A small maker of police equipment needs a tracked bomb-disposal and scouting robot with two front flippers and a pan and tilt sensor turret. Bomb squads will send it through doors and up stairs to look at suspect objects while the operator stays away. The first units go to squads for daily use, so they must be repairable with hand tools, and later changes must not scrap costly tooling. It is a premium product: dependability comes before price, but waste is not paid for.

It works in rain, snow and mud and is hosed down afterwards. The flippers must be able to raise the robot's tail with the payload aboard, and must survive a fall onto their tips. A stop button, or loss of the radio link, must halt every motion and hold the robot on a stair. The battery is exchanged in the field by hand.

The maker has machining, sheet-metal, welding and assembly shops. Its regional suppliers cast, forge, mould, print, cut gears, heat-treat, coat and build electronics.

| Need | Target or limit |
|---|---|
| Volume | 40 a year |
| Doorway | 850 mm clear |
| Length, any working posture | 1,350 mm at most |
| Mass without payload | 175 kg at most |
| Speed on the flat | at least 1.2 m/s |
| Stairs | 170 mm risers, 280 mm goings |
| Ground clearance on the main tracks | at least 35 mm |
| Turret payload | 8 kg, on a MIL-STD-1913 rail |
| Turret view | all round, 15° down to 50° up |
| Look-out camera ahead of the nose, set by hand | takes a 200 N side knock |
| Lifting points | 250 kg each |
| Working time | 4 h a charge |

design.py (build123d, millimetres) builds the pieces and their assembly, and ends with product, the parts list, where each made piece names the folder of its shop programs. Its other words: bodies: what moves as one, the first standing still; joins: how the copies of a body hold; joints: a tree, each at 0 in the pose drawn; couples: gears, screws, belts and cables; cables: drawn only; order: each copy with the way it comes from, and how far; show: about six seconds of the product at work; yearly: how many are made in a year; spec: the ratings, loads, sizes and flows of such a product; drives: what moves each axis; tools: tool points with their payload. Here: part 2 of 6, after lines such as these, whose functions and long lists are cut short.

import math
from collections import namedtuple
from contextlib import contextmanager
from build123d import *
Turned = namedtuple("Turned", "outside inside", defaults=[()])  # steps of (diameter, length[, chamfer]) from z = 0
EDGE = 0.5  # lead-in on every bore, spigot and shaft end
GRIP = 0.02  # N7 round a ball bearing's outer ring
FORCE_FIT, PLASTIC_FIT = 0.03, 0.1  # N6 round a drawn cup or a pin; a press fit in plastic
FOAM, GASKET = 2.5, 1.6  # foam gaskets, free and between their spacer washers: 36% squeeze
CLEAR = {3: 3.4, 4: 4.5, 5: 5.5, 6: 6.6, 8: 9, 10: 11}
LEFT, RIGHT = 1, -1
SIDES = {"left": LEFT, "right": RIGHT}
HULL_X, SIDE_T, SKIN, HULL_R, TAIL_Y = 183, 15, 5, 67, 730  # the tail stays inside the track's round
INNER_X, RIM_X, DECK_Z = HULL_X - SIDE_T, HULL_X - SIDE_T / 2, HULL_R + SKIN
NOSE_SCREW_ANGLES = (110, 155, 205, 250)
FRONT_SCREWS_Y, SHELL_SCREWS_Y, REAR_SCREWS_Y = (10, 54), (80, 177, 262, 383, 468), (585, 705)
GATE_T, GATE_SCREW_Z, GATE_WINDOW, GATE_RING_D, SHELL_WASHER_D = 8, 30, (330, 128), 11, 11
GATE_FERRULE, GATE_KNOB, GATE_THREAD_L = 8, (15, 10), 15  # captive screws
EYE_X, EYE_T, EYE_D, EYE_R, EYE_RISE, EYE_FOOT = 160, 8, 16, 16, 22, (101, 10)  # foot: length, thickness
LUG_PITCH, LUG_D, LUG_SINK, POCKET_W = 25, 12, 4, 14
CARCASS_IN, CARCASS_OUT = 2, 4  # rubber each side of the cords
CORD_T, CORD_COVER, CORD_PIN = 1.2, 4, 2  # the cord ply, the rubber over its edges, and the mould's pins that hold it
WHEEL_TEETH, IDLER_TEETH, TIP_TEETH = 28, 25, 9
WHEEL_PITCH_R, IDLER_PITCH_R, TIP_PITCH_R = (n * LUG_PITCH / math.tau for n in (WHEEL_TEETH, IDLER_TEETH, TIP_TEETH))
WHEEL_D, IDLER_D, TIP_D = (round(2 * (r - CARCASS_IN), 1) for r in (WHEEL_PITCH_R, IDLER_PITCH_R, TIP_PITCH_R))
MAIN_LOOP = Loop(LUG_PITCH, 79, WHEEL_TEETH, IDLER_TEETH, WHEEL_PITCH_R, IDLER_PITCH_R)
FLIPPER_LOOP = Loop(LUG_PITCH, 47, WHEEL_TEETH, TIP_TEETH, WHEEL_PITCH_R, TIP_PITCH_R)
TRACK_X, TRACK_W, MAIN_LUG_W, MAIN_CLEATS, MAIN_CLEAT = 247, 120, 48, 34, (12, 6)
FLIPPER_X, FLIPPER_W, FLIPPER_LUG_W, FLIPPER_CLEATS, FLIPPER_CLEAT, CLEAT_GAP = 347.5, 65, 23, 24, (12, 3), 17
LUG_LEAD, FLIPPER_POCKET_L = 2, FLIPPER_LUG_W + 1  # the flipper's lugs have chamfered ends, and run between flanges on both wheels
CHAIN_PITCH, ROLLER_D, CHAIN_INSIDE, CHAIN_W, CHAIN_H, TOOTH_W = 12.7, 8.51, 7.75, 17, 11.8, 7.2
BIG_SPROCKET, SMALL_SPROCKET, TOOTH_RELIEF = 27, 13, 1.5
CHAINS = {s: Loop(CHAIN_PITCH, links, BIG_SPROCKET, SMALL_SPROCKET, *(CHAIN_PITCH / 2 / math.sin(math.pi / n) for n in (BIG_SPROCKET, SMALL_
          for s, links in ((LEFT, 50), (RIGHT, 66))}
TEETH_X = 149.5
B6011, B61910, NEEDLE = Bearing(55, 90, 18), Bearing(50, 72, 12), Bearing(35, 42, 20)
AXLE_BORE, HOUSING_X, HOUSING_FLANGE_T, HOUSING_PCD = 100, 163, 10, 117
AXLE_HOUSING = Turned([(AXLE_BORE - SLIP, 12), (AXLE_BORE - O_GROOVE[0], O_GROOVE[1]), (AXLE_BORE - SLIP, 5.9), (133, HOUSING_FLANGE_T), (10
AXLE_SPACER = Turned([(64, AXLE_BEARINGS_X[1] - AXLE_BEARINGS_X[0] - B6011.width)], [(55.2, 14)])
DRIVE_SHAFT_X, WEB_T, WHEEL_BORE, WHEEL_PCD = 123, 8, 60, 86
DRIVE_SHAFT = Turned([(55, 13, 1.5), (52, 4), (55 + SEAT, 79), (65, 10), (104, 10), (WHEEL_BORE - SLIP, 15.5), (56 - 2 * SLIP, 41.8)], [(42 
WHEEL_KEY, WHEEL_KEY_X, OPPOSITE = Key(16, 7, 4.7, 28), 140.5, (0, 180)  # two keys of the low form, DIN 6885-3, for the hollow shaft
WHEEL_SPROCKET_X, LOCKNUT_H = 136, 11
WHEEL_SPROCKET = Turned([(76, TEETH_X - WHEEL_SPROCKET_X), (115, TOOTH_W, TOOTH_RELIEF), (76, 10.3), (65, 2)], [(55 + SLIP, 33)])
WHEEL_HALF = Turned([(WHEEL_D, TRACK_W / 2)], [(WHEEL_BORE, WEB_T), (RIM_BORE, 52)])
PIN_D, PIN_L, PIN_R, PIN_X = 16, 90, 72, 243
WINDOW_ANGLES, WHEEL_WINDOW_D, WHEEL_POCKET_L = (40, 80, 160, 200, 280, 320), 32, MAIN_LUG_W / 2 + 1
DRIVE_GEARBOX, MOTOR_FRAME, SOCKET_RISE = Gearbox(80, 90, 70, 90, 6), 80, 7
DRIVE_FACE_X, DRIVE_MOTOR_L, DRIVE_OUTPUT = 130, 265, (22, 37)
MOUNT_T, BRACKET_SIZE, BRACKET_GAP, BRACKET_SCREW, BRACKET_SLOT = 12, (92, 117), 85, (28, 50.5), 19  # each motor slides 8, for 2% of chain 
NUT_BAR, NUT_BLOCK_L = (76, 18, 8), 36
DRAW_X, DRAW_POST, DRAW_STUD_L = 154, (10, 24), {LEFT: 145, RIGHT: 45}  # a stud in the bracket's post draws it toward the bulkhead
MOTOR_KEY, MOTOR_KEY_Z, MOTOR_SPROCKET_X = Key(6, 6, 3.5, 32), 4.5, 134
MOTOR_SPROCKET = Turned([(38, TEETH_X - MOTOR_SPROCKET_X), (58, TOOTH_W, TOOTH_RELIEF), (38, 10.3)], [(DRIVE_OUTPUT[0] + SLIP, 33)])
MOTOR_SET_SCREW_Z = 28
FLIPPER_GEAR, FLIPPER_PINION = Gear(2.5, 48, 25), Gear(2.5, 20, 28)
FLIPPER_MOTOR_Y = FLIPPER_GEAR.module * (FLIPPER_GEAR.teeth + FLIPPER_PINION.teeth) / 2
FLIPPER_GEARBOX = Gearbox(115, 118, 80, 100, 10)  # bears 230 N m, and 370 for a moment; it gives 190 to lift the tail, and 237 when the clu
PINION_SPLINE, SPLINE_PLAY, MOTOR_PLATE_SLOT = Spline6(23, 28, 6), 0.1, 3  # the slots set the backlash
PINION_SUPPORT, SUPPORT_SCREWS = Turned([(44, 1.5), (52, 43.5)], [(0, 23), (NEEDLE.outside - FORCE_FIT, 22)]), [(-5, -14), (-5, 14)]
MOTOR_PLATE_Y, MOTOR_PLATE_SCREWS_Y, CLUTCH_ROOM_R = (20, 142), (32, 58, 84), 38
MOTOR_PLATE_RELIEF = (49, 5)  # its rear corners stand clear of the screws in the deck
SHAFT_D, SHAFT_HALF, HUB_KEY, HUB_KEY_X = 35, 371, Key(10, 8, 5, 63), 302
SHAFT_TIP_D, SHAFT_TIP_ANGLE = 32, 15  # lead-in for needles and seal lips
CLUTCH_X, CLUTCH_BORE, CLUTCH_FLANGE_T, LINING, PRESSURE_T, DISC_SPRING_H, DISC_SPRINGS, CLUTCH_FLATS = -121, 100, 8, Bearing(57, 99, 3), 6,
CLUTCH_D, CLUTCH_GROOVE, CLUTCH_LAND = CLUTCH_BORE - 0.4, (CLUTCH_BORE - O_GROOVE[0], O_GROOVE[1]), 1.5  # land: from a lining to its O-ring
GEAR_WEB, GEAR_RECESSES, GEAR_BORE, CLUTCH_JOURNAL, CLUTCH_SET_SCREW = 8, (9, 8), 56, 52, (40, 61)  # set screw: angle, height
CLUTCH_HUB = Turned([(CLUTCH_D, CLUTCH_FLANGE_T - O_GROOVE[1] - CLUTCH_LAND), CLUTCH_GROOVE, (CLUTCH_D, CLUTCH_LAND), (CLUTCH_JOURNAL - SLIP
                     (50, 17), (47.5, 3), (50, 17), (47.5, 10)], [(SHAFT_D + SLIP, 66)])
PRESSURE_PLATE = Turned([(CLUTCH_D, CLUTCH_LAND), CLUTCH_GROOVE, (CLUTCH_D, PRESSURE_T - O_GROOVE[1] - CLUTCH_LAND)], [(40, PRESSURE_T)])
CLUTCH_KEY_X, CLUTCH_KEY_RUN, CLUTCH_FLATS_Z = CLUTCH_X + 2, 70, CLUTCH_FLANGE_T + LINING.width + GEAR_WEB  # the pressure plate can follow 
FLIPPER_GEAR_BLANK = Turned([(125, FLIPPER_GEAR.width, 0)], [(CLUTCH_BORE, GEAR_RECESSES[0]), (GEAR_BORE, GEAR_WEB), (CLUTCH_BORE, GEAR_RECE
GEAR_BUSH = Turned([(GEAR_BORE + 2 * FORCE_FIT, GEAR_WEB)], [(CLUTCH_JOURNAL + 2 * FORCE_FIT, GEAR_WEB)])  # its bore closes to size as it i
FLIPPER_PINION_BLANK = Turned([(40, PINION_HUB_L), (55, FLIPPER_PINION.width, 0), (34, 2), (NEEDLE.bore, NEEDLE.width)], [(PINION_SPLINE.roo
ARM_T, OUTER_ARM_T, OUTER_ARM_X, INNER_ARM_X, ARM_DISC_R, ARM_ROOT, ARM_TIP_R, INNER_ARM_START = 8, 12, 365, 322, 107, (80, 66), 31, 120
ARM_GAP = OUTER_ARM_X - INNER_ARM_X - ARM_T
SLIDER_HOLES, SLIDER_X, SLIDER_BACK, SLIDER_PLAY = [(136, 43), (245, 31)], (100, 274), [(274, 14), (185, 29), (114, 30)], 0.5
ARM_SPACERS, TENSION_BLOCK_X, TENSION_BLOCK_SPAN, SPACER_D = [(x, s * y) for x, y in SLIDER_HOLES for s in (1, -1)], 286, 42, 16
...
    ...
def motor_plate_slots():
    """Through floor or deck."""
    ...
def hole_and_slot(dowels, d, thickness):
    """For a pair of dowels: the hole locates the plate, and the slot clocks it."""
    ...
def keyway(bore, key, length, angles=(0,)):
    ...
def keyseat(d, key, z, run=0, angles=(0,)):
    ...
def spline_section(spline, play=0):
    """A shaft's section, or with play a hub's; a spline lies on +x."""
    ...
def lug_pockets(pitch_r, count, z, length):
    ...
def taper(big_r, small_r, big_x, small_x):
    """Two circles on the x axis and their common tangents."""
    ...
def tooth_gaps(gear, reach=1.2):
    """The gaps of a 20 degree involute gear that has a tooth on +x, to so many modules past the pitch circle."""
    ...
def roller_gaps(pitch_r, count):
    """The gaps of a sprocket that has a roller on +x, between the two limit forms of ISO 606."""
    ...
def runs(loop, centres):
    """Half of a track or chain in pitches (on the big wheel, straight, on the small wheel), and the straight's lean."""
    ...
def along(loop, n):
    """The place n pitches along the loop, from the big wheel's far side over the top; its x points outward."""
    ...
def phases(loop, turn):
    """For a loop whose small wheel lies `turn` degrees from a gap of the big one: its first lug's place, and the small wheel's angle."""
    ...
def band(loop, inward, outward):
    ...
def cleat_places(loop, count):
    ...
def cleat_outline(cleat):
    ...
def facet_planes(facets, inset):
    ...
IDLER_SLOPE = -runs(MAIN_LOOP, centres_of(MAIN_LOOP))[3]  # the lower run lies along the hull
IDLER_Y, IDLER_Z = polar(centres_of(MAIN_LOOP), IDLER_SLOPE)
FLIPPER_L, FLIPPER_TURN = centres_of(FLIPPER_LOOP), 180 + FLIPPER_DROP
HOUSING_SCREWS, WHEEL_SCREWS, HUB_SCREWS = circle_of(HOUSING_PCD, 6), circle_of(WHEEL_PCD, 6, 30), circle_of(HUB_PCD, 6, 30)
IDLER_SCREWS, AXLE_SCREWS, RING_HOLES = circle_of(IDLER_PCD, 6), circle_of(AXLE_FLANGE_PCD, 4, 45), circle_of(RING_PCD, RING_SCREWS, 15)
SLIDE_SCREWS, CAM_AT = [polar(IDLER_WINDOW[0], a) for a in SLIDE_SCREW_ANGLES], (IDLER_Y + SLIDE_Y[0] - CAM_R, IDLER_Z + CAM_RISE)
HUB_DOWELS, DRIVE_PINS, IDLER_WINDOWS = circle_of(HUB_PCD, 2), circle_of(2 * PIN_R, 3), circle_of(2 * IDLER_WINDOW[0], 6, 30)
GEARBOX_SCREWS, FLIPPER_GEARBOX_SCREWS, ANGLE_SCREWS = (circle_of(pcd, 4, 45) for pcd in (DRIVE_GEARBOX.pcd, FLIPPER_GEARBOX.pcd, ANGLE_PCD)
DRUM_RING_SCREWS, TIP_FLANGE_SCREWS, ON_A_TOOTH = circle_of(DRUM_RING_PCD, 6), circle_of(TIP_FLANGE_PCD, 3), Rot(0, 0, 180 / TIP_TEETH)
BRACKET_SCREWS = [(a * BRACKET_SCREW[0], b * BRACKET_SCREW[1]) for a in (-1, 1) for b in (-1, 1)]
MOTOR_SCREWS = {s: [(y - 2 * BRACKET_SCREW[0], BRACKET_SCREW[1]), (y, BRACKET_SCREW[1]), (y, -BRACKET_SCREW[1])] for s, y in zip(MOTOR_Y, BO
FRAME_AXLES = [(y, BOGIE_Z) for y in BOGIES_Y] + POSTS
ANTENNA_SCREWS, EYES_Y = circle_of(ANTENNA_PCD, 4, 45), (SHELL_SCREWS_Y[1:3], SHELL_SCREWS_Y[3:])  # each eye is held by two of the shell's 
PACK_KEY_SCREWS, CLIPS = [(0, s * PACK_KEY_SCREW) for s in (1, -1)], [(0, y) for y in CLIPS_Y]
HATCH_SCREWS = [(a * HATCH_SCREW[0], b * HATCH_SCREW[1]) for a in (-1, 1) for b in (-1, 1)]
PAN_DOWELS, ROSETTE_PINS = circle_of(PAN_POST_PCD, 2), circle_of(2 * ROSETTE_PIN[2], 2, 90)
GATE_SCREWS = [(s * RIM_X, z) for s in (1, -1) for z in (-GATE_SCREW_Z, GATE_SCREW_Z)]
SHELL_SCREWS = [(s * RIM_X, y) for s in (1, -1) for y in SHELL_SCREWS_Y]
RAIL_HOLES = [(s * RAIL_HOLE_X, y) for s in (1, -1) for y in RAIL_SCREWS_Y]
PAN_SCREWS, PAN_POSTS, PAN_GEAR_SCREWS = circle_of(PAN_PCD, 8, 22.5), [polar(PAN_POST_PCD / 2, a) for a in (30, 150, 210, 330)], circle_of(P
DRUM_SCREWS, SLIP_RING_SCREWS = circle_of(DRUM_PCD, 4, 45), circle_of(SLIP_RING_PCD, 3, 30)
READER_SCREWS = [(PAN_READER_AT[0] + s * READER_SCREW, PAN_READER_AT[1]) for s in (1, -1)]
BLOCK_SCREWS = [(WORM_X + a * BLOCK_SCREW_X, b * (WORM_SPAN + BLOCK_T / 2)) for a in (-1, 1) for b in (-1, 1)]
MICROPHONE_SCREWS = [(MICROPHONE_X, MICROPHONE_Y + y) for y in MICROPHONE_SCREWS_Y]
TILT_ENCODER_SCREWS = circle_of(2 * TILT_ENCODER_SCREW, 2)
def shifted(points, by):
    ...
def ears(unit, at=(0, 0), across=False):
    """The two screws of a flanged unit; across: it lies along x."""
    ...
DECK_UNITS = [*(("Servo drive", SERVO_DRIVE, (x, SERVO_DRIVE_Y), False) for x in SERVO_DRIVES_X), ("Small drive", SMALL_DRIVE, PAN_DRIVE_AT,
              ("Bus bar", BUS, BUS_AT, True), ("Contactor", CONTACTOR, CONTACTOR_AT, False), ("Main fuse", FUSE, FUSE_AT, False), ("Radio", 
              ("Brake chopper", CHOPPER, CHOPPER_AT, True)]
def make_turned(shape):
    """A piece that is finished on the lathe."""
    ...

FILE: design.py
def make_nose_cover():
    """Its axis is z; the open side looks along +x."""
    with BuildPart() as cover:
        with BuildSketch():
            Circle(DECK_Z)
            Circle(HULL_R, mode=Mode.SUBTRACT)
            split(bisect_by=Plane.YZ, keep=Keep.BOTTOM)
        extrude(amount=HULL_X, both=True)
        holes([Rot(0, 0, a) * Pos(DECK_Z, 0, s * RIM_X) * Rot(0, 90, 0) for a in NOSE_SCREW_ANGLES for s in (1, -1)], CLEAR[5], SKIN + 1)
    return cover.part


def make_deck():
    with BuildPart() as deck:
        with BuildSketch():
            Rectangle(2 * HULL_X, TAIL_Y, align=(Align.CENTER, Align.MIN))
            for at, size in DECK_OPENINGS:  # cable ways
                with Locations(at):
                    RectangleRounded(*size, OPENING_R, mode=Mode.SUBTRACT)
        extrude(amount=SKIN)
        rim = [(s * RIM_X, y) for s in (1, -1) for y in FRONT_SCREWS_Y + REAR_SCREWS_Y]
        holes(level(rim + SHELL_SCREWS, SKIN), CLEAR[6], SKIN)
        motor_plate_slots()
        holes(level([p for _, *unit in DECK_UNITS for p in ears(*unit)] + TRAY_MOUNTS + RAIL_HOLES, SKIN), 4, SKIN)
        holes(level([p for s in (1, -1) for p in shifted(ANTENNA_SCREWS, (s * ANTENNA_X, ANTENNA_Y))] + CLIPS + shifted(PACK_KEY_SCREWS, PACK_KEY_AT), SKIN), 4, SKIN)
    return deck.part


def make_lifting_eye():
    """Its origin is under the middle of its inner face; its z points outward and its y up."""
    (length, foot_t), apex = EYE_FOOT, EYE_RISE + EYE_R * math.sqrt(2)
    half = [(length / 2, 0), (length / 2, foot_t), (apex - foot_t, foot_t)]
    with BuildPart() as eye:
        with BuildSketch() as web:
            Polygon(*half, (0, apex), *((-x, y) for x, y in half[::-1]), align=None)
            fillet(web.vertices().sort_by(Axis.Y)[-1], EYE_R)
            fillet(web.vertices().group_by(Axis.Y)[1].sort_by(Axis.X)[1:3], 8)
            with Locations((0, EYE_RISE)):
                Circle(EYE_D / 2, mode=Mode.SUBTRACT)
        extrude(amount=EYE_T)
        Box(length, foot_t, HULL_X - EYE_X, align=(Align.CENTER, Align.MIN, Align.MIN))
        holes(facing(BACK, [(y - middle(EYES_Y[0]), foot_t, RIM_X - EYE_X) for y in EYES_Y[0]]), CLEAR[6], foot_t)
    return eye.part


def make_gate():
    """It holds the battery against its stops."""
    with BuildPart() as gate:
        with BuildSketch():
            RectangleRounded(2 * HULL_X, 2 * DECK_Z, 3)
        extrude(amount=GATE_T)
        holes(level(GATE_SCREWS, GATE_T), GATE_FERRULE, GATE_T)
    return gate.part


def make_gate_gasket():
    with BuildPart() as gasket:
        with BuildSketch():
            RectangleRounded(2 * HULL_X, 2 * DECK_Z, 3)
            RectangleRounded(*GATE_WINDOW, 3, mode=Mode.SUBTRACT)
        extrude(amount=FOAM)
        holes(level(GATE_SCREWS, FOAM), GATE_RING_D, FOAM)
    return gasket.part


def rail_rebate():
    """Where the box slides, seen from above: it flares at both ends, and the ramps lie beyond the flares."""
    wall, ramp_y = BOX_HALF + BOX_PLAY - RAIL_X, span(RAIL_Y) / 2 - RAIL_RAMP[0]
    return [(wall, ramp_y - RAIL_FLARE[0]), (wall + RAIL_FLARE[1], ramp_y), (2 * RAIL_SIZE[0], ramp_y), (2 * RAIL_SIZE[0], span(RAIL_Y)), (-RAIL_SIZE[0], span(RAIL_Y))]


def make_battery_rail():
    """Symmetric end to end; the box slides in its rebate, and side shocks go through it into the side plate."""
    (width, height), half, ledge, rebate = RAIL_SIZE, span(RAIL_Y) / 2, BOX_Z[0] + HULL_R, rail_rebate()
    with BuildPart() as rail:
        Box(width, span(RAIL_Y), height, align=(Align.MIN, Align.CENTER, Align.MIN))
        with BuildSketch(Plane.XY.offset(ledge)):
            Polygon(*rebate, *((x, -y) for x, y in rebate[::-1]), align=None)
        extrude(amount=height, mode=Mode.SUBTRACT)
        with BuildSketch(Plane.YZ):
            Polygon((half - RAIL_RAMP[0], ledge), (half, RAIL_RAMP[1]), (half, ledge), align=None)
            mirror(about=Plane.YZ)
        extrude(amount=width, both=True, mode=Mode.SUBTRACT)
        with Locations((width, 0, 0)):
            Box(WELD_ROOM, span(RAIL_Y), WELD_ROOM, align=(Align.MAX, Align.CENTER, Align.MIN), mode=Mode.SUBTRACT)
        countersunk(level([(RAIL_HOLE_X - RAIL_X, y - middle(RAIL_Y)) for y in RAIL_SCREWS_Y], ledge), 4, ledge)
    return rail.part


def make_pack_key():
    """Hangs in the bay's mouth and runs in the pack's groove; it meets a pack that is upside down or back to front."""
    width, length, height = PACK_KEY
    with BuildPart() as key:
        with BuildSketch():
            SlotOverall(length, width, rotation=90)
        extrude(amount=height)
        countersunk(level(PACK_KEY_SCREWS, height), 4, height)
    return key.part


def channel(width, height, thickness, radius):
    """A bent U, open toward +y, with the outside of its web on the x axis."""
    with BuildSketch() as section:
        with Locations((0, height)):
            RectangleRounded(width, 2 * height, radius + thickness)
            RectangleRounded(width - 2 * thickness, 2 * (height - thickness), radius, mode=Mode.SUBTRACT)
        Rectangle(width + 2, height, align=(Align.CENTER, Align.MIN), mode=Mode.INTERSECT)
    return section.sketch


def make_battery_box():
    with BuildPart() as box:
        extrude(Plane.XZ * channel(2 * BOX_HALF, span(BOX_Z), BOX_T, BOX_BEND_R), span(BOX_Y), dir=BACK)
        with BuildSketch(Plane.YZ):  # windows for the pack's side grips
            with Locations((span(BOX_Y) / 2, (span(BOX_Z) + BOX_T) / 2)):
                RectangleRounded(PACK_GRIP[0] + 2 * GRIP_MARGIN, PACK_GRIP[1] + 2 * GRIP_MARGIN, 6)
        extrude(amount=BOX_HALF, both=True, mode=Mode.SUBTRACT)
        for s in (1, -1):
            holes(facing((s, 0, 0), [(s * BOX_HALF, y, span(BOX_Z) / 2) for y in BOX_SCREWS_Y]), CLEAR[6], BOX_T)
    return box.part


# ---------------------------------------------------------------- upper shell

def shell_body(inset):
    """The shell's outside, or with an inset the room in it, before machining. Front and rear wall carry stock."""
    ends = [((0, SHELL_Y[0] - SHELL_STOCK, 140), -90, 2), ((0, SHELL_Y[1] + SHELL_STOCK, ROOF_Z), 90, 2)]
    foot = SHELL_Z - FOOT_STOCK - inset
    with BuildPart() as hood:
        with Locations((0, 0, 120)):
            Box(200, 500, 100, align=STANDING)
        for k, plane in enumerate(facet_planes(HOOD_FACETS, inset)):
            split(bisect_by=plane.offset(-6) if inset and not k else plane, keep=Keep.BOTTOM)
        fillet(hood.edges().filter_by(lambda e: e.center().Z > 130 and e.center().Y < 200), 9 - inset)
    with BuildPart() as body:
        with Locations((0, middle(SHELL_Y), foot)):
            Box(2 * HULL_X, 600, 150, align=STANDING)
        for plane in [*facet_planes(SHELL_FACETS, inset), *facet_planes(ends, inset and PANEL_WALL + SHELL_STOCK)]:
            split(bisect_by=plane, keep=Keep.BOTTOM)
        fillet(body.edges().filter_by(lambda e: e.center().Z > foot + 1), 10 - inset)
        add(hood.part)
        if not inset:
            fillet(body.edges(Select.NEW), 3)
    return body.part


def shell_pattern():
    """The casting's outside, with stock on its flange and for the pan seat."""
    outside = shell_body(0)
    with BuildPart() as pattern:
        add(outside)
        with BuildSketch(Plane.XY.offset(SHELL_Z - FOOT_STOCK)):
            with Locations((0, (FLANGE_Y + SHELL_Y[1] - 4) / 2)):
                RectangleRounded(2 * HULL_X, SHELL_Y[1] - 4 - FLANGE_Y, 8)
        extrude(amount=FLANGE_T + FOOT_STOCK + SHELL_STOCK, taper=2)
        roots = pattern.edges().filter_by(Axis.Y).filter_by(lambda e: abs(e.center().Z - SHELL_Z - FLANGE_T - SHELL_STOCK) < 0.01 and abs(e.center().X) < INNER_X)
        fillet(roots, 3)
        with Locations((0, PAN_Y, ROOF_Z)):
            Cone(PAN_FLANGE_D / 2, PAN_FLANGE_D / 2 - 2, SHELL_STOCK, align=STANDING)
    return pattern.part


def shell_core():
    """The room in the casting, less the boss for the pan screws"""
    room = shell_body(SHELL_WALL)
    with BuildPart() as core:
        add(room)
        with Locations((0, PAN_Y, ROOF_Z - PAN_BOSS_T)):
            Cone(PAN_FLANGE_D / 2 - 3, PAN_FLANGE_D / 2 + 10, PAN_BOSS_T - SHELL_WALL + 1, align=STANDING, mode=Mode.SUBTRACT)
    return core.part


def make_shell():
    pattern, core, flange_top = shell_pattern(), shell_core(), SHELL_Z + FLANGE_T
    with BuildPart() as shell:
        add(pattern)
        add(core, mode=Mode.SUBTRACT)
        with Locations((0, SHELL_Y[0], SHELL_Z)):
            Box(400, span(SHELL_Y), 150, align=(Align.CENTER, Align.MIN, Align.MIN), mode=Mode.INTERSECT)
        holes([Pos(0, PAN_Y, ROOF_Z + SHELL_STOCK)], PAN_FLANGE_D + 2, ROOF_Z + SHELL_STOCK - PAN_SEAT_Z)
        seat([Pos(0, PAN_Y, PAN_SEAT_Z)], PAN_PILOT, PAN_BOSS_T)
        holes(level(shifted(PAN_SCREWS, (0, PAN_Y)), PAN_SEAT_Z), 8, PAN_BOSS_T)
        with Locations(*((s * HULL_X, middle(SHELL_Y), flange_top) for s in SIDES.values())):
            Box(2 * (HULL_X - FLANGE_SEAT_X), span(SHELL_Y), SHELL_STOCK, align=STANDING, mode=Mode.SUBTRACT)
        holes(level(SHELL_SCREWS, flange_top), CLEAR[6], FLANGE_T)
        holes(level(MICROPHONE_SCREWS, flange_top), 4, FLANGE_T)
        holes(facing(FORWARD, [(x, SHELL_Y[0], LIGHT_Z) for x in LIGHTS_X]), PORT_THREAD, PANEL_WALL + 4)
        holes(facing(FORWARD, [(0, HOOD_CAMERA[0] - 6, HOOD_CAMERA[1])]), CAMERA_SPOT_D, 6)
        holes(facing(FORWARD, [(0, *HOOD_CAMERA)]), PORT_THREAD, PANEL_WALL + 4)
        holes(facing(BACK, [(REAR_CAMERA_X, SHELL_Y[1], PANEL_Z)]), PORT_THREAD, PANEL_WALL + 4)
        holes(facing(BACK, [(x, SHELL_Y[1], PANEL_Z) for x in (STOP_X, KEY_SWITCH_X, CHARGE_X)]), SWITCH_THREAD, PANEL_WALL + 4)
        holes(facing(BACK, [(s * COAX_X, SHELL_Y[1], PANEL_Z) for s in (1, -1)]), SMA_THREAD[0], PANEL_WALL + 4)
        holes(facing(RIGHTWARD, [(SIDE_PORT_X - SHELL_WALL, *at) for at in SIDE_PORTS]), SIDE_SPOT_D, SHELL_WALL)
        holes(facing(RIGHTWARD, [(SIDE_PORT_X, *at) for at in SIDE_PORTS]), SIDE_THREAD, SHELL_WALL)
        holes(facing(BACK, [(x, SHELL_Y[1], z) for x, z in shifted(HATCH_SCREWS, HATCH_AT)]), 4, PANEL_WALL + 4)
        with BuildSketch(Plane.XZ.offset(-SHELL_Y[1])):
            with Locations(HATCH_AT):
                RectangleRounded(*HATCH_OPENING, 8)
        extrude(amount=PANEL_WALL + 4, mode=Mode.SUBTRACT)
        holes(facing(BACK, [(x, SHELL_Y[1], GUARD_Z) for x in GUARD_SCREWS_X]), 5, PANEL_WALL + 4)
    return shell.part


def make_shell_gasket():
    def outline(y0, y1, half, inset):
        front = SHELL_FACETS[2][0][0] - inset
        return [(front, y0), (half, y0 + 52), (half, y1), (-half, y1), (-half, y0 + 52), (-front, y0)]

    with BuildPart() as gasket:
        with BuildSketch():
            Polygon(*outline(*SHELL_Y, SHELL_FACETS[0][0][0], 0), align=None)
            with Locations((0, (FLANGE_Y + SHELL_Y[1] - 4) / 2)):
                RectangleRounded(2 * HULL_X, SHELL_Y[1] - 4 - FLANGE_Y, 8)
            Polygon(*outline(SHELL_Y[0] + PANEL_WALL, SHELL_Y[1] - PANEL_WALL, SHELL_FACETS[0][0][0] - PANEL_WALL, 6), align=None, mode=Mode.SUBTRACT)
        extrude(amount=FOAM)
        holes(level(SHELL_SCREWS, FOAM), SHELL_WASHER_D - 0.4, FOAM)  # it grips the washers
    return gasket.part


def make_switch_guard():
    """The lip along the shell's rear edge."""
    length, height, reach = GUARD_SIZE
    with BuildPart() as guard:
        with BuildSketch():
            SlotOverall(length, height)
        extrude(amount=reach)
        holes(level([(x, 0) for x in GUARD_SCREWS_X], reach), CLEAR[5], reach)
    return guard.part


def make_fuse_hatch():
    with BuildPart() as hatch:
        with BuildSketch():
            RectangleRounded(*HATCH_SIZE, 6)
        extrude(amount=HATCH_T)
        holes(level(HATCH_SCREWS, HATCH_T), CLEAR[4], HATCH_T)
        holes([Pos(0, 0, HATCH_T)], VENT_HOLE, HATCH_T)
    return hatch.part


def make_disc(d, thickness, bore=0):
    """Lenses, windows, linings and washers."""
    with BuildPart() as disc:
        with BuildSketch():
            Circle(d / 2)
            if bore:
                Circle(bore / 2, mode=Mode.SUBTRACT)
        extrude(amount=thickness)
    return disc.part


def make_light_housing():
    return make_turned(LIGHT_HOUSING)


def make_lens():
    return make_disc(*LENS)


def make_light_board():
    return make_disc(LIGHT_BOARD_D, BOARD_T)


def make_power_board():
    with BuildPart() as board:
        Box(*BOARD_SIZE, BOARD_T, align=STANDING)
        holes(level(BOARD_HOLES, BOARD_T), 3.2, BOARD_T)
    return board.part


def make_tray():
    with BuildPart() as tray:
        with BuildSketch():
            with Locations((0, TRAY_Y)):
                RectangleRounded(*TRAY_SIZE, 8)
        extrude(amount=TRAY_T)
        holes(level(TRAY_MOUNTS, TRAY_T), CLEAR[4], TRAY_T)
        holes(level(ears(COMPUTER, COMPUTER_AT), TRAY_T), 5.4, TRAY_T)  # for M4 clinch nuts
        holes(level(shifted(BOARD_HOLES, BOARD_AT), TRAY_T), 4.2, TRAY_T)
    return tray.part


# ---------------------------------------------------------------- track drives

def make_axle_housing():
    with BuildPart() as housing:
        revolve(half_section(AXLE_HOUSING), Axis.Z)
        holes(level(HOUSING_SCREWS, HULL_X - HOUSING_X + HOUSING_FLANGE_T), CLEAR[8], HOUSING_FLANGE_T)
    return housing.part


def make_axle_spacer():
    return make_turned(AXLE_SPACER)


def make_drive_shaft():
    """M55 x 2 for a KM11 locknut at its inner end."""
    with BuildPart() as shaft:
        revolve(half_section(DRIVE_SHAFT), Axis.Z)
        holes(level(WHEEL_SCREWS, TRACK_X - WEB_T - DRIVE_SHAFT_X), 8, DRIVE_SHAFT.outside[4][1])
        keyseat(B6011.bore, WHEEL_KEY, WHEEL_KEY_X - DRIVE_SHAFT_X, angles=OPPOSITE)
    return shaft.part


def make_wheel_sprocket():
    with BuildPart() as sprocket:
        revolve(half_section(WHEEL_SPROCKET), Axis.Z)
        extrude(Pos(0, 0, TEETH_X - WHEEL_SPROCKET_X) * roller_gaps(CHAINS[LEFT].big_r, BIG_SPROCKET), TOOTH_W, dir=UP, mode=Mode.SUBTRACT)
        keyway(B6011.bore, WHEEL_KEY, length_of(WHEEL_SPROCKET), OPPOSITE)
    return sprocket.part


def make_motor_sprocket():
    hub_r = MOTOR_SPROCKET.outside[0][0] / 2
    with BuildPart() as sprocket:
        revolve(half_section(MOTOR_SPROCKET), Axis.Z)
        extrude(Pos(0, 0, TEETH_X - MOTOR_SPROCKET_X) * roller_gaps(CHAINS[LEFT].small_r, SMALL_SPROCKET), TOOTH_W, dir=UP, mode=Mode.SUBTRACT)
        keyway(DRIVE_OUTPUT[0], MOTOR_KEY, length_of(MOTOR_SPROCKET))
        holes(facing(RIGHTWARD, [(-hub_r, 0, MOTOR_SET_SCREW_Z)]), 5, hub_r - 5)
    return sprocket.part


def make_motor_bracket():
    """The chain runs between its legs and round the sprocket, inside the post. Turned over, it serves the other side."""
    height, (post_l, post_w) = INNER_X - DRIVE_FACE_X, DRAW_POST
    with BuildPart() as bracket:
        with BuildSketch():
            RectangleRounded(*BRACKET_SIZE, 4)
            with Locations(*BRACKET_SCREWS):
                SlotCenterToCenter(BRACKET_SLOT, CLEAR[8], mode=Mode.SUBTRACT)
        extrude(amount=height)
        with BuildSketch(Plane.XY.offset(MOUNT_T)):
            Rectangle(BRACKET_SIZE[0], BRACKET_GAP)
            with Locations((BRACKET_SIZE[0] / 2, 0)):
                RectangleRounded(2 * post_l, post_w, 2, mode=Mode.SUBTRACT)
        extrude(amount=height, mode=Mode.SUBTRACT)
        seat([FLIP], DRIVE_GEARBOX.pilot, MOUNT_T)
        countersunk(level(GEARBOX_SCREWS, MOUNT_T), DRIVE_GEARBOX.thread, MOUNT_T)
        holes(facing(LEFTWARD, [(BRACKET_SIZE[0] / 2, 0, DRAW_X - DRIVE_FACE_X)]), 6, post_l)
    return bracket.part

def nut_plate(length, points):
    with BuildPart() as bar:
        with BuildSketch():
            RectangleRounded(length, NUT_BAR[1], 3)
        extrude(amount=NUT_BAR[2])
        holes(level(points, NUT_BAR[2]), 8, NUT_BAR[2])
    return bar.part


def make_nut_bar():
    """Clamps the motor bracket's upper leg; its screws are turned through the skirt."""
    return nut_plate(NUT_BAR[0], [(s * BRACKET_SCREW[0], 0) for s in (1, -1)])


def make_nut_block():
    """Clamps the lower leg; the gearbox's side keeps it from turning."""
    return nut_plate(NUT_BLOCK_L, [(0, 0)])


def make_wheel_half():
    with BuildPart() as half:
        revolve(half_section(WHEEL_HALF), Axis.Z)
        lug_pockets(WHEEL_PITCH_R, WHEEL_TEETH, 0, WHEEL_POCKET_L)
        holes(level(WHEEL_SCREWS, WEB_T), CLEAR[8], WEB_T)
        holes(level(DRIVE_PINS, WEB_T), PIN_D + 0.2, WEB_T)
        holes(level([polar(PIN_R, a) for a in WINDOW_ANGLES], WEB_T), WHEEL_WINDOW_D, WEB_T)
    return half.part


# ---------------------------------------------------------------- tracks

def make_cord_ply(loop, width):
    """The endless layer of aramid cords on the track's pitch line."""
    with BuildPart() as ply:
        extrude(band(loop, CORD_T / 2, CORD_T / 2), width / 2 - CORD_COVER, both=True)
    return ply.part


def make_track(loop, turn, width, lug_width, count, cleat, gap=0, lug_lead=0):
    """The big wheel is at its origin and the small one on +x. It is moulded over its cord ply."""
    first, ply, lug = phases(loop, turn)[0], make_cord_ply(loop, width), make_turned(Turned([(LUG_D, lug_width, lug_lead)]))
    with BuildPart() as track:
        extrude(band(loop, CARCASS_IN, CARCASS_OUT), width / 2, both=True)
        with BuildSketch(Plane.XY.offset(gap / 2 if gap else -width / 2)):
            with Locations(*cleat_places(loop, count)):
                Polygon(*cleat_outline(cleat), align=None)
        cleats = extrude(amount=(width - gap) / 2 if gap else width, mode=Mode.PRIVATE)
        add([cleats, mirror(cleats, Plane.XY, mode=Mode.PRIVATE)] if gap else cleats)
        with Locations(*(along(loop, first + n) * Pos(-LUG_SINK, 0, -lug_width / 2) for n in range(loop.count))):
            add(lug)
        add(ply, mode=Mode.SUBTRACT)
        holes([at * edge for at in cleat_places(loop, count)[::2] for edge in (Pos(0, 0, width / 2), Pos(0, 0, -width / 2) * FLIP)], CORD_PIN, CORD_COVER)
    return track.part


def make_main_track():
    return make_track(MAIN_LOOP, IDLER_SLOPE, TRACK_W, MAIN_LUG_W, MAIN_CLEATS, MAIN_CLEAT)


def make_flipper_track():
    return make_track(FLIPPER_LOOP, FLIPPER_TURN, FLIPPER_W, FLIPPER_LUG_W, FLIPPER_CLEATS, FLIPPER_CLEAT, CLEAT_GAP, LUG_LEAD)


# ---------------------------------------------------------------- idlers and track frames

def make_idler_half():
    with BuildPart() as half:
        revolve(half_section(IDLER_HALF), Axis.Z)
        holes(level(IDLER_SCREWS, WEB_T), CLEAR[6], WEB_T)
        holes(level(IDLER_WINDOWS, WEB_T), IDLER_WINDOW[1], WEB_T)
    return half.part


def make_idler_hub():
    with BuildPart() as hub:
        revolve(half_section(IDLER_HUB), Axis.Z)
        tapped(level(IDLER_SCREWS, IDLER_HUB.outside[0][1]), 6, 17)
    return hub.part


def make_idler_cap():
    """Clamps both halves on the hub and shuts the bearings in."""
    with BuildPart() as cap:
        revolve(half_section(IDLER_CAP), Axis.Z)
        holes(level(IDLER_SCREWS, length_of(IDLER_CAP)), CLEAR[6], length_of(IDLER_CAP))
    return cap.part


def make_idler_spacer():
    return make_turned(IDLER_SPACER)


def make_idler_axle():
    """Its flange is screwed to the slide, and bears the track's moment."""
    (_, spigot_l), (_, flange_t) = IDLER_AXLE.outside[:2]
    with BuildPart() as axle:
        revolve(half_section(IDLER_AXLE), Axis.Z)
        countersunk(level(AXLE_SCREWS, spigot_l + flange_t), 6, flange_t)
    return axle.part


def make_end_washer():
    return make_disc(*END_WASHER, CLEAR[8])


def make_idler_slide():
    with BuildPart() as slide:
        with BuildSketch():
            with Locations((middle(SLIDE_Y), 0)):
                RectangleRounded(span(SLIDE_Y), SLIDE_H, 8)
            with Locations(*SLIDE_SCREWS):
                SlotCenterToCenter(SLIDE_SLOT, CLEAR[8], mode=Mode.SUBTRACT)
        extrude(amount=SLIDE_T)
        seat([Pos(0, 0, SLIDE_T)], B6205.bore, SLIDE_T)
        holes(level(AXLE_SCREWS, SLIDE_T), 6, SLIDE_T)
    return slide.part


def make_tension_cam():
    """Pushes the slide back; half a turn runs through the slots. It is drawn at mid travel."""
    across, height = CAM_HEX
    with BuildPart() as cam:
        with Locations((0, -SLIDE_SLOT / 2)):
            Cylinder(CAM_R, SLIDE_T, align=STANDING)
        with BuildSketch(Plane.XY.offset(SLIDE_T)):
            RegularPolygon(across / 2, 6, major_radius=False)
        extrude(amount=height)
        holes([Pos(0, 0, SLIDE_T + height)], 8.2, SLIDE_T + height)
    return cam.part


def make_bogie():
    return make_turned(BOGIE)


def flats(across, z0, z1):
    with Locations(*(Rot(0, 0, a) * Pos(across / 2, 0, z0) for a in (90, 270))):
        Box(10, 60, z1 - z0, align=(Align.MIN, Align.CENTER, Align.MIN), mode=Mode.SUBTRACT)


def make_bogie_axle():
    with BuildPart() as axle:
        revolve(half_section(BOGIE_AXLE), Axis.Z)
        flats(*AXLE_FLATS)
    return axle.part


def make_skirt():
    length, height, z = SKIRT_SLOT
    with BuildPart() as skirt:
        with BuildSketch() as outline:
            with Locations((middle(SKIRT_Y), middle(SKIRT_Z))):
                Rectangle(span(SKIRT_Y), span(SKIRT_Z))
            Circle(WHEEL_D / 2 + SKIRT_WHEEL_GAP, mode=Mode.SUBTRACT)
            with Locations((IDLER_Y, IDLER_Z)):
                Circle(IDLER_D / 2 + SKIRT_WHEEL_GAP, mode=Mode.SUBTRACT)
            fillet(outline.vertices(), 3)
            with Locations(*((y, z) for y in BOGIE_GAPS_Y)):  # let snow and grit out
                SlotOverall(length, height, mode=Mode.SUBTRACT)
        extrude(amount=SKIRT_T)
        holes(level(FRAME_AXLES, SKIRT_T), CLEAR[8], SKIRT_T)
        holes(level([CAM_AT], SKIRT_T), CAM_ACCESS_D, SKIRT_T)
        holes(level(MOTOR_SCREWS[LEFT] + MOTOR_SCREWS[RIGHT], SKIRT_T), KEY_ACCESS_D, SKIRT_T)
        holes(level(GUIDE_SCREWS, SKIRT_T), 6, SKIRT_T)
    return skirt.part


def make_track_guide():
    """The upper run slides on its sloping edge."""
    under = lambda y: WHEEL_D / 2 - 1 + y * math.tan(math.radians(2 * IDLER_SLOPE))
    with BuildPart() as guide:
        with BuildSketch() as outline:
            Polygon(*((y, GUIDE_FOOT_Z) for y in GUIDE_Y), *((y, under(y)) for y in GUIDE_Y[::-1]), align=None)
            fillet(outline.vertices(), 12)
        extrude(amount=GUIDE_T)
        holes(level(GUIDE_SCREWS, GUIDE_T), LIMITER_HOLE, GUIDE_T)
        holes(level([(y, z) for screws in MOTOR_SCREWS.values() for y, z in screws if y > GUIDE_Y[0] and z > 0], GUIDE_T), GUIDE_ACCESS_D, GUIDE_T)
    return guide.part


# ---------------------------------------------------------------- flipper drive

def make_flipper_shaft():
    """The clutch's keys drop in beside the hub and slide home, so their seats are long."""
    tip_l = (SHAFT_D - SHAFT_TIP_D) / 2 / math.tan(math.radians(SHAFT_TIP_ANGLE))
    with BuildPart() as shaft:
        with BuildSketch(Plane.XZ):
            end = [(SHAFT_D / 2, SHAFT_HALF - tip_l), (SHAFT_TIP_D / 2, SHAFT_HALF), (0, SHAFT_HALF)]
            Polygon(*end, *((r, -z) for r, z in end[::-1]), align=None)
        revolve(axis=Axis.Z)
        for z in (HUB_KEY_X, -HUB_KEY_X - HUB_KEY.length):
            keyseat(SHAFT_D, HUB_KEY, z)
        keyseat(SHAFT_D, HUB_KEY, CLUTCH_KEY_X, CLUTCH_KEY_RUN, OPPOSITE)
        tapped([Pos(0, 0, SHAFT_HALF), Pos(0, 0, -SHAFT_HALF) * FLIP], 10, 20)
    return shaft.part


def make_clutch_hub():
    """M50 x 1.5 for a KM10 locknut; two flats drive the pressure plate. One set screw holds the hub, and one each key."""
    (angle, z), neck_r = CLUTCH_SET_SCREW, CLUTCH_HUB.outside[-1][0] / 2
    with BuildPart() as hub:
        revolve(half_section(CLUTCH_HUB), Axis.Z)
        keyway(SHAFT_D, HUB_KEY, length_of(CLUTCH_HUB), OPPOSITE)
        flats(CLUTCH_FLATS, CLUTCH_FLATS_Z, length_of(CLUTCH_HUB))
        for a, m in ((angle, 5), *((a, 3) for a in OPPOSITE)):
            holes(facing((*polar(1, a), 0), [(*polar(neck_r, a), z)]), m, neck_r / 2)
    return hub.part


def make_pressure_plate():
    with BuildPart() as plate:
        revolve(half_section(PRESSURE_PLATE), Axis.Z)
        with BuildSketch() as bore:
            Circle(25.2)
            Rectangle(CLUTCH_D, CLUTCH_FLATS + 0.4, mode=Mode.INTERSECT)
            fillet(bore.vertices(), 3.1)
        extrude(amount=PRESSURE_T, mode=Mode.SUBTRACT)
    return plate.part


def make_gear_bush():
    return make_turned(GEAR_BUSH)


def make_flipper_gear():
    with BuildPart() as gear:
        revolve(half_section(FLIPPER_GEAR_BLANK), Axis.Z)
        extrude(tooth_gaps(FLIPPER_GEAR), FLIPPER_GEAR.width, dir=UP, mode=Mode.SUBTRACT)
    return gear.part


def make_pinion(blank, gear, set_screw, key=None, spline=None):
    (hub_d, hub_l), bore = blank.outside[0], round(blank.inside[0][0])
    with BuildPart() as pinion:
        revolve(half_section(blank), Axis.Z)
        extrude(Pos(0, 0, hub_l) * tooth_gaps(gear), gear.width, dir=UP, mode=Mode.SUBTRACT)
        if key:
            keyway(bore, key, length_of(blank))
        else:
            extrude(spline_section(spline, SPLINE_PLAY), length_of(blank), dir=UP, mode=Mode.SUBTRACT)
        holes(facing(RIGHTWARD, [(-hub_d / 2, 0, hub_l / 2)]), set_screw, hub_d / 2 - 3)
    return pinion.part


def make_flipper_pinion():
    return make_pinion(FLIPPER_PINION_BLANK, FLIPPER_PINION, 4, spline=PINION_SPLINE)


def make_pinion_support():
    """Its needle bearing takes two thirds of the tooth force off the gearbox and into the side plate."""
    with BuildPart() as support:
        revolve(half_section(PINION_SUPPORT), Axis.Z)
        tapped([place * FLIP for place in level(SUPPORT_SCREWS, 0)], 10, 13)
    return support.part


def make_flipper_motor_plate():
    """Its z points away from the gearbox."""
    with BuildPart() as plate:
        with BuildSketch():
            with Locations((middle(MOTOR_PLATE_Y), 0)):
                Rectangle(span(MOTOR_PLATE_Y), 2 * HULL_R)
            with Locations(*((MOTOR_PLATE_Y[1], s * HULL_R) for s in (1, -1))):
                RectangleRounded(*(2 * size for size in MOTOR_PLATE_RELIEF), 3, mode=Mode.SUBTRACT)
            Circle(CLUTCH_ROOM_R, mode=Mode.SUBTRACT)
        extrude(amount=MOUNT_T)
        seat([Pos(FLIPPER_MOTOR_Y, 0, 0) * FLIP], FLIPPER_GEARBOX.pilot, MOUNT_T)
        holes(level(shifted(FLIPPER_GEARBOX_SCREWS, (FLIPPER_MOTOR_Y, 0)), MOUNT_T), CLEAR[FLIPPER_GEARBOX.thread], MOUNT_T)
        for s in (1, -1):
            tapped(facing((0, s, 0), [(y, s * HULL_R, MOUNT_T / 2) for y in MOTOR_PLATE_SCREWS_Y]), 6, 14)
    return plate.part


# ---------------------------------------------------------------- flippers

def make_flipper_hub():
    with BuildPart() as hub:
        revolve(half_section(FLIPPER_HUB), Axis.Z)
        keyway(SHAFT_D, HUB_KEY, length_of(FLIPPER_HUB))
        holes(level(HUB_SCREWS, OUTER_ARM_X - HUB_X), 8, FLIPPER_HUB.outside[4][1])
        holes(level(HUB_DOWELS, OUTER_ARM_X - HUB_X), HUB_DOWEL[0] - GRIP, FLIPPER_HUB.outside[4][1])
    return hub.part


def make_flipper_drum():
    length = length_of(FLIPPER_DRUM)
    web = length - FLIPPER_DRUM.inside[-1][1]
    with BuildPart() as drum:
        revolve(half_section(FLIPPER_DRUM), Axis.Z)
        lug_pockets(WHEEL_PITCH_R, WHEEL_TEETH, length - FLIPPER_POCKET_L, FLIPPER_POCKET_L)
        tapped(level(DRUM_RING_SCREWS, web), 4, 11)
        holes(level(DRIVE_PINS, web), PIN_D - FORCE_FIT, web)
        holes(level([polar(DRUM_WINDOW[0], a) for a in WINDOW_ANGLES], web), DRUM_WINDOW[1], web)
    return drum.part


def make_drum_ring():
    with BuildPart() as ring:
        with BuildSketch():
            Circle(DRUM_RING.outside / 2)
            Circle(DRUM_RING.bore / 2, mode=Mode.SUBTRACT)
            with PolarLocations(DRUM_RING_PCD / 2 + DRUM_RING_EAR / 4, len(DRUM_RING_SCREWS)):
                SlotCenterToCenter(DRUM_RING_EAR / 2, DRUM_RING_EAR)
        extrude(amount=DRUM_RING.width)
        countersunk(level(DRUM_RING_SCREWS, DRUM_RING.width), 4, DRUM_RING.width)
    return ring.part


def make_tip_flange():
    """Turns with the tip wheel, and takes the lugs' side load into its bearings."""
    with BuildPart() as flange:
        with BuildSketch():
            Circle(TIP_FLANGE.outside / 2)
            Circle(TIP_FLANGE.bore / 2, mode=Mode.SUBTRACT)
        extrude(amount=TIP_FLANGE.width)
        countersunk(level(TIP_FLANGE_SCREWS, TIP_FLANGE.width), 3, TIP_FLANGE.width)
    return flange.part


def make_thrust_sleeve():
    return make_turned(THRUST_SLEEVE)


def arm_outline():
    """The tapered arm along +x, with its window, spacer holes and the slot in which the tip's axle slides."""
    (root_x, root_r), ((x0, r0), (x1, r1)) = ARM_ROOT, ARM_WINDOW
    arm, window = taper(root_r, ARM_TIP_R, root_x, FLIPPER_L), taper(r0, r1, x0, x1)
    with BuildSketch() as outline:
        add(arm)
        add(window, mode=Mode.SUBTRACT)
        with Locations((FLIPPER_L + middle(TIP_SLOT), 0)):
            SlotCenterToCenter(span(TIP_SLOT), CLEAR[6], mode=Mode.SUBTRACT)
        with Locations(*ARM_SCREWS):
            Circle(CLEAR[6] / 2, mode=Mode.SUBTRACT)
    return outline.sketch


def make_outer_arm():
    """It alone carries the flipper's side load into the hub."""
    arm = arm_outline()
    with BuildSketch() as windows:
        Circle(SPOKE_RING[1])
        Circle(SPOKE_RING[0], mode=Mode.SUBTRACT)
        with PolarLocations(middle(SPOKE_RING), SPOKES):
            Rectangle(2 * span(SPOKE_RING), SPOKE_W, mode=Mode.SUBTRACT)
        Rectangle(ARM_DISC_R, MAIN_SPOKE_W, align=(Align.MIN, Align.CENTER), mode=Mode.SUBTRACT)
        fillet(windows.vertices(), 7)
    with BuildPart() as plate:
        with BuildSketch():
            Circle(ARM_DISC_R)
            add(arm)
            add(windows.sketch, mode=Mode.SUBTRACT)
        extrude(amount=OUTER_ARM_T)
        seat([FLIP], HUB_PILOT, OUTER_ARM_T)
        countersunk(level(HUB_SCREWS, OUTER_ARM_T), 8, OUTER_ARM_T)
        holes(level(HUB_DOWELS, OUTER_ARM_T), HUB_DOWEL[0] + FORCE_FIT, OUTER_ARM_T)
        holes(level(RING_HOLES, OUTER_ARM_T), 3, OUTER_ARM_T)
    return plate.part


def make_inner_arm():
    arm = arm_outline()
    with BuildPart() as plate:
        with BuildSketch() as outline:
            add(arm)
            Circle(INNER_ARM_START, mode=Mode.SUBTRACT)
            Rectangle(INNER_ARM_START * 1.5, 2 * INNER_ARM_START, mode=Mode.SUBTRACT)
            fillet(outline.vertices().sort_by(Axis.X)[:2], 3)
        extrude(amount=ARM_T)
    return plate.part


def make_flipper_slider():
    """Lies between the arms on two spacers. A stair's nose presses the lugs onto it, and the track stays off the arms' edges."""
    lean = math.radians(runs(FLIPPER_LOOP, FLIPPER_L)[3])
    edge = lambda x: (WHEEL_PITCH_R - LUG_SINK - LUG_D / 2 - SLIDER_PLAY - x * math.sin(lean)) / math.cos(lean)
    with BuildPart() as slider:
        with BuildSketch() as outline:
            Polygon(*SLIDER_BACK[::-1], *((x, edge(x)) for x in SLIDER_X[::-1]), align=None)
            fillet(outline.vertices(), 10)
        extrude(amount=ARM_GAP)
        holes(level(SLIDER_HOLES, ARM_GAP), SPACER_D + 0.2, ARM_GAP)
    return slider.part


def make_rub_ring():
    with BuildPart() as ring:
        with BuildSketch():
            Circle(RING_D[1] / 2)
            Circle(RING_D[0] / 2, mode=Mode.SUBTRACT)
        extrude(amount=RING_T)
        countersunk(level(RING_HOLES, RING_T), 3, RING_T)
    return ring.part


def make_hub_cap():
    return make_disc(*HUB_CAP, CLEAR[10])


def make_arm_spacer():
    return make_turned(ARM_SPACER)


def make_tension_block():
    """A spacer between the arms, and the nut of the tip's jack screw."""
    ends = [(0, s * TENSION_BLOCK_SPAN / 2) for s in (1, -1)]
    with BuildPart() as block:
        with BuildSketch():
            SlotCenterToCenter(TENSION_BLOCK_SPAN, SPACER_D, rotation=90)
        extrude(amount=ARM_GAP)
        tapped(level(ends, ARM_GAP) + [place * FLIP for place in level(ends, 0)], 6, 10)
        holes(facing(LEFTWARD, [(SPACER_D / 2, 0, ARM_GAP / 2)]), 6, SPACER_D)
    return block.part


def make_tip_yoke():
    """The jack screw pushes it, and its legs push the rings on the tip's axle, which is its z."""
    width, notch_r = ARM_GAP - 2 * YOKE_PLAY, SHIM_D / 2 + 0.1
    with BuildPart() as yoke:
        with BuildSketch():
            Rectangle(YOKE_REACH, YOKE_H, align=(Align.MAX, Align.CENTER))
            with Locations((notch_r - SHIM_D / 2, 0)):
                Circle(notch_r, mode=Mode.SUBTRACT)
        extrude(amount=width)
        with BuildSketch(Plane.XZ):
            with Locations((0, width / 2)):
                RectangleRounded(2 * (YOKE_REACH - YOKE_WEB), width - 2 * YOKE_LEG, 5.5)
        extrude(amount=YOKE_H, both=True, mode=Mode.SUBTRACT)
        holes(facing(RIGHTWARD, [(-YOKE_REACH, 0, width / 2)]), CLEAR[6], YOKE_DIMPLE)
    return yoke.part


def make_tip_axle():
    return make_turned(TIP_AXLE)


def make_tip_wheel():
    with BuildPart() as wheel:
        revolve(half_section(TIP_WHEEL), Axis.Z)
        lug_pockets(TIP_PITCH_R, TIP_TEETH, 0, TIP_W)
        holes([ON_A_TOOTH * at for at in level(TIP_FLANGE_SCREWS, TIP_W)], 3, TIP_W)
    return wheel.part


# ---------------------------------------------------------------- pan axis and pedestal

def make_pan_housing():
    with BuildPart() as housing:
        revolve(half_section(PAN_HOUSING), Axis.Z)
        holes(level(PAN_SCREWS, length_of(PAN_HOUSING)), CLEAR[8], PAN_HOUSING.outside[-1][1])
        holes([place * FLIP for place in level(PAN_POSTS, 0)], 4, PAN_BEARING_Z - PAN_HOUSING_Z)
        holes([place * FLIP for place in level(PAN_DOWELS, 0)], PAN_DOWEL[0] - GRIP, PAN_BEARING_Z - PAN_HOUSING_Z)
    return housing.part


def make_pan_ring():
    """Clamps the outer ring; the V-ring's lip runs on it."""
    bore, thickness = PAN_RING
    with BuildPart() as ring:
        Cylinder(PAN_FLANGE_D / 2, thickness, align=STANDING)
        holes([Pos(0, 0, thickness)], bore, thickness)
        holes(level(PAN_SCREWS, thickness), CLEAR[8], thickness)
    return ring.part


def make_pan_spindle():
    with BuildPart() as spindle:
        revolve(half_section(PAN_SPINDLE), Axis.Z)
        tapped([place * FLIP for place in level(PAN_GEAR_SCREWS, 0)], 5, 15)
        holes(level(DRUM_SCREWS, length_of(PAN_SPINDLE)), 6, PAN_SPINDLE.outside[-1][1])
    return spindle.part


def make_pan_gear():
    top = PAN_BEARING_Z - PAN_GEAR_Z
    with BuildPart() as gear:
        revolve(half_section(PAN_GEAR_BLANK), Axis.Z)
        extrude(Pos(0, 0, ENCODER_SPIGOT_L) * tooth_gaps(PAN_GEAR), PAN_GEAR.width, dir=UP, mode=Mode.SUBTRACT)
        holes(level(PAN_GEAR_SCREWS, top), CLEAR[5], top)
    return gear.part


def make_pan_pinion():
    return make_pinion(PAN_PINION_BLANK, PAN_PINION, 4, key=PAN_KEY)


def make_pan_post():
    return make_turned(PAN_POST)


def make_pan_plate():
    with BuildPart() as plate:
        with BuildSketch():
            RectangleRounded(*PAN_PLATE, 8)
            with Locations((0, PAN_CENTRES)):
                RectangleRounded(ANGLE_HEAD + 4, ANGLE_HEAD + 4, 4)
        extrude(amount=PAN_PLATE_T)
        seat([Pos(0, PAN_CENTRES, 0) * FLIP], ANGLE_PILOT, PAN_PLATE_T)
        holes([Pos(0, 0, PAN_PLATE_T)], SLIP_RING.bore + 4, PAN_PLATE_T)
        holes(level(PAN_POSTS, PAN_PLATE_T), CLEAR[4], PAN_PLATE_T)
        hole_and_slot(PAN_DOWELS, PAN_DOWEL[0], PAN_PLATE_T)
        holes(level(shifted(ANGLE_SCREWS, (0, PAN_CENTRES)) + READER_SCREWS, PAN_PLATE_T), CLEAR[3], PAN_PLATE_T)
        holes(level(SLIP_RING_SCREWS, PAN_PLATE_T), 3, PAN_PLATE_T)
    return plate.part


def make_pedestal_drum():
    top, lid = length_of(PEDESTAL_DRUM), PEDESTAL_DRUM.inside[-1][1]
    with BuildPart() as drum:
        revolve(half_section(PEDESTAL_DRUM), Axis.Z)
        holes(level(DRUM_SCREWS, top), CLEAR[6], PEDESTAL_TOP_Z - SPINDLE_TOP_Z)
        holes(level(DRUM_SCREWS, top), 11, 7)
        holes(level(COLUMN_SCREWS, top), CLEAR[6], lid)
        holes(level(COLUMN_DOWELS, top), SMALL_DOWEL[0] - GRIP, lid)
        holes([Pos(COLUMN_WAY[0], 0, top)], COLUMN_WAY[1], lid)
    return drum.part


def make_column():
    """Built about the tilt axis, which is its z; its y points up."""
    drop, width = TILT_Z - PEDESTAL_TOP_Z, span(COLUMN_X)
    way_x, way_d, way_depth = COLUMN_WAY
    with BuildPart() as column:
        with BuildSketch():
            Circle(COLUMN_R)
            Rectangle(2 * COLUMN_R, drop, align=(Align.CENTER, Align.MAX))
        extrude(amount=width)
        holes([Pos(0, 0, width)], COLLAR_ROOM_D, TILT_COLLAR[1] - TILT_SHIM_T)
        seat([Pos(0, 0, width - TILT_COLLAR[1] + TILT_SHIM_T)], COLUMN_BORE, width)
        keyway(COLUMN_BORE, COLUMN_KEY, width)
        holes(facing(FORWARD, [(y, -drop, x - COLUMN_X[0]) for x, y in COLUMN_DOWELS]), SMALL_DOWEL[0] + FORCE_FIT, SMALL_DOWEL[1] / 2 + 2)
        tapped(facing(FORWARD, [(y, -drop, x - COLUMN_X[0]) for x, y in COLUMN_SCREWS]), 6, 14)
        holes(facing(FORWARD, [(0, -drop, way_x - COLUMN_X[0])]), way_d, way_depth)
        with Locations(*facing(BACK, [(0, way_depth - drop, way_x - COLUMN_X[0])])):
            Cone(way_d / 2, 0, 0.3 * way_d, align=STANDING, mode=Mode.SUBTRACT)
        holes(facing(LEFTWARD, [(COLUMN_R, GLAND_Z - TILT_Z, way_x - COLUMN_X[0])]), 16, COLUMN_R)
    return column.part


# ---------------------------------------------------------------- tilt axis

def make_tilt_axle():
    """Pressed into the column up to its collar; the bearing seats pass free."""
    with BuildPart() as axle:
        revolve(half_section(TILT_AXLE), Axis.Z)
        keyseat(WORM_WHEEL_BLANK.inside[0][0], TILT_KEY, TILT_KEY_Z)
        keyseat(COLUMN_BORE, COLUMN_KEY, COLUMN_KEY_Z)
    return axle.part

def make_worm_wheel():
    """Throated, so that it bears on the worm along a line."""
    width, length, bore = WORM_WHEEL.width, length_of(WORM_WHEEL_BLANK), WORM_WHEEL_BLANK.inside[0][0]
    twist = math.degrees(width * math.tan(math.radians(LEAD_ANGLE)) / (WORM_WHEEL.module * WORM_WHEEL.teeth / 2))
    with BuildSketch() as section:
        Circle(WORM_WHEEL_BLANK.outside[0][0] / 2)
        add(tooth_gaps(WORM_WHEEL, 1.6), mode=Mode.SUBTRACT)
    with BuildPart() as wheel:
        add(Solid.extrude_linear_with_rotation((Rot(0, 0, -twist / 2) * section.sketch).face(), (0, 0, 0), (0, 0, width), twist))
        with Locations((0, 0, width / 2)):
            Torus(WORM_Z, WORM_Z - THROAT_D / 2, mode=Mode.SUBTRACT)
        Cylinder(WORM_WHEEL_BLANK.outside[1][0] / 2, length, align=STANDING)
        chamfer(wheel.edges().group_by(Axis.Z)[-1], EDGE)
        seat([Pos(0, 0, length), FLIP], bore, length / 2)
        keyway(bore, TILT_KEY, length, (-90,))
    return wheel.part


def make_worm():
    """Module 2, one start, right-handed; a groove lies on +x in the middle."""
    root_w, root_d, angle = WORM_GROOVE
    centre, depth = B7000.width + WORM_SPAN, 5
    mouth = root_w / 2 + depth * math.tan(math.radians(angle))
    with BuildSketch(Plane.XZ) as groove:
        Polygon((root_d / 2, -root_w / 2), (root_d / 2 + depth, -mouth), (root_d / 2 + depth, mouth), (root_d / 2, root_w / 2), align=None)
    one_turn = sweep(groove.sketch, Helix(WORM_LEAD, WORM_LEAD, WORM_D / 2), is_frenet=True)
    with BuildPart() as worm:
        revolve(half_section(WORM), Axis.Z)
        for k in range(-3, 3):
            with Locations((0, 0, centre + k * WORM_LEAD)):
                add(one_turn, mode=Mode.SUBTRACT)
        holes(facing(RIGHTWARD, [(-10, 0, centre + WORM_SET_SCREW_Y)]), 4, 8)
    return worm.part


def make_worm_block(bearing, driven):
    """Its pocket opens toward +z."""
    drop = WORM_Z - FLOOR_TOP_Z
    with BuildPart() as block:
        with BuildSketch():
            with Locations((0, -drop)):
                Rectangle(BLOCK_W, BLOCK_H, align=(Align.CENTER, Align.MIN))
        extrude(amount=BLOCK_T)
        seat([Pos(0, 0, BLOCK_T)], bearing.outside - GRIP, bearing.width)
        holes([Pos(0, 0, BLOCK_T)], ANGLE_PILOT, BLOCK_T)
        holes(facing(BACK, [(s * BLOCK_SCREW_X, BLOCK_H - drop, BLOCK_T / 2) for s in (1, -1)]), CLEAR[5], BLOCK_H)
        if driven:
            holes(level(ANGLE_SCREWS, BLOCK_T), CLEAR[3], BLOCK_T)
    return block.part


def make_front_block():
    return make_worm_block(B7000, False)


def make_motor_block():
    return make_worm_block(B7902, True)


def make_worm_bridge():
    """Ties both blocks, so that all four screws bear the worm's thrust."""
    with BuildPart() as bridge:
        with BuildSketch():
            with Locations((WORM_X, 0)):
                RectangleRounded(BLOCK_W + 3, 2 * (WORM_SPAN + BLOCK_T) + 2, 3)
            with Locations((WORM_X - BLOCK_W / 2, 0)):  # lets the key reach the cheek's screws
                RectangleRounded(24, 2 * WORM_SPAN, 4, mode=Mode.SUBTRACT)
        extrude(amount=BRIDGE_T)
        holes(level(BLOCK_SCREWS, BRIDGE_T), CLEAR[5], BRIDGE_T)
    return bridge.part


def make_cheek():
    """Its pocket opens toward +z."""
    top = FLOOR_Z + CHEEK_SINK
    with BuildPart() as cheek:
        with BuildSketch():
            Circle(CHEEK_R)
            x, y = polar(CHEEK_R, -20)
            Polygon((x, y), (CHEEK_TOP, FLOOR_Z - 8), (CHEEK_LAND / 2, top), (-CHEEK_LAND / 2, top), (-CHEEK_TOP, FLOOR_Z - 8), (-x, y), align=None)
        extrude(amount=CHEEK_T)
        seat([Pos(0, 0, CHEEK_T)], B6004.outside - GRIP, B6004.width)
        holes([Pos(0, 0, CHEEK_T)], CHEEK_OPENING, CHEEK_T)
        tapped(facing(BACK, [(y, top, CHEEK_T / 2) for y in CHEEK_SCREWS_Y]), 6, 14)
        holes(facing(BACK, [(y, top, CHEEK_T / 2) for y in CHEEK_DOWELS_Y]), SMALL_DOWEL[0] - GRIP, SMALL_DOWEL[1] / 2 + 1)
        holes(level(TILT_ENCODER_SCREWS, CHEEK_T), 3, CHEEK_T)
    return cheek.part
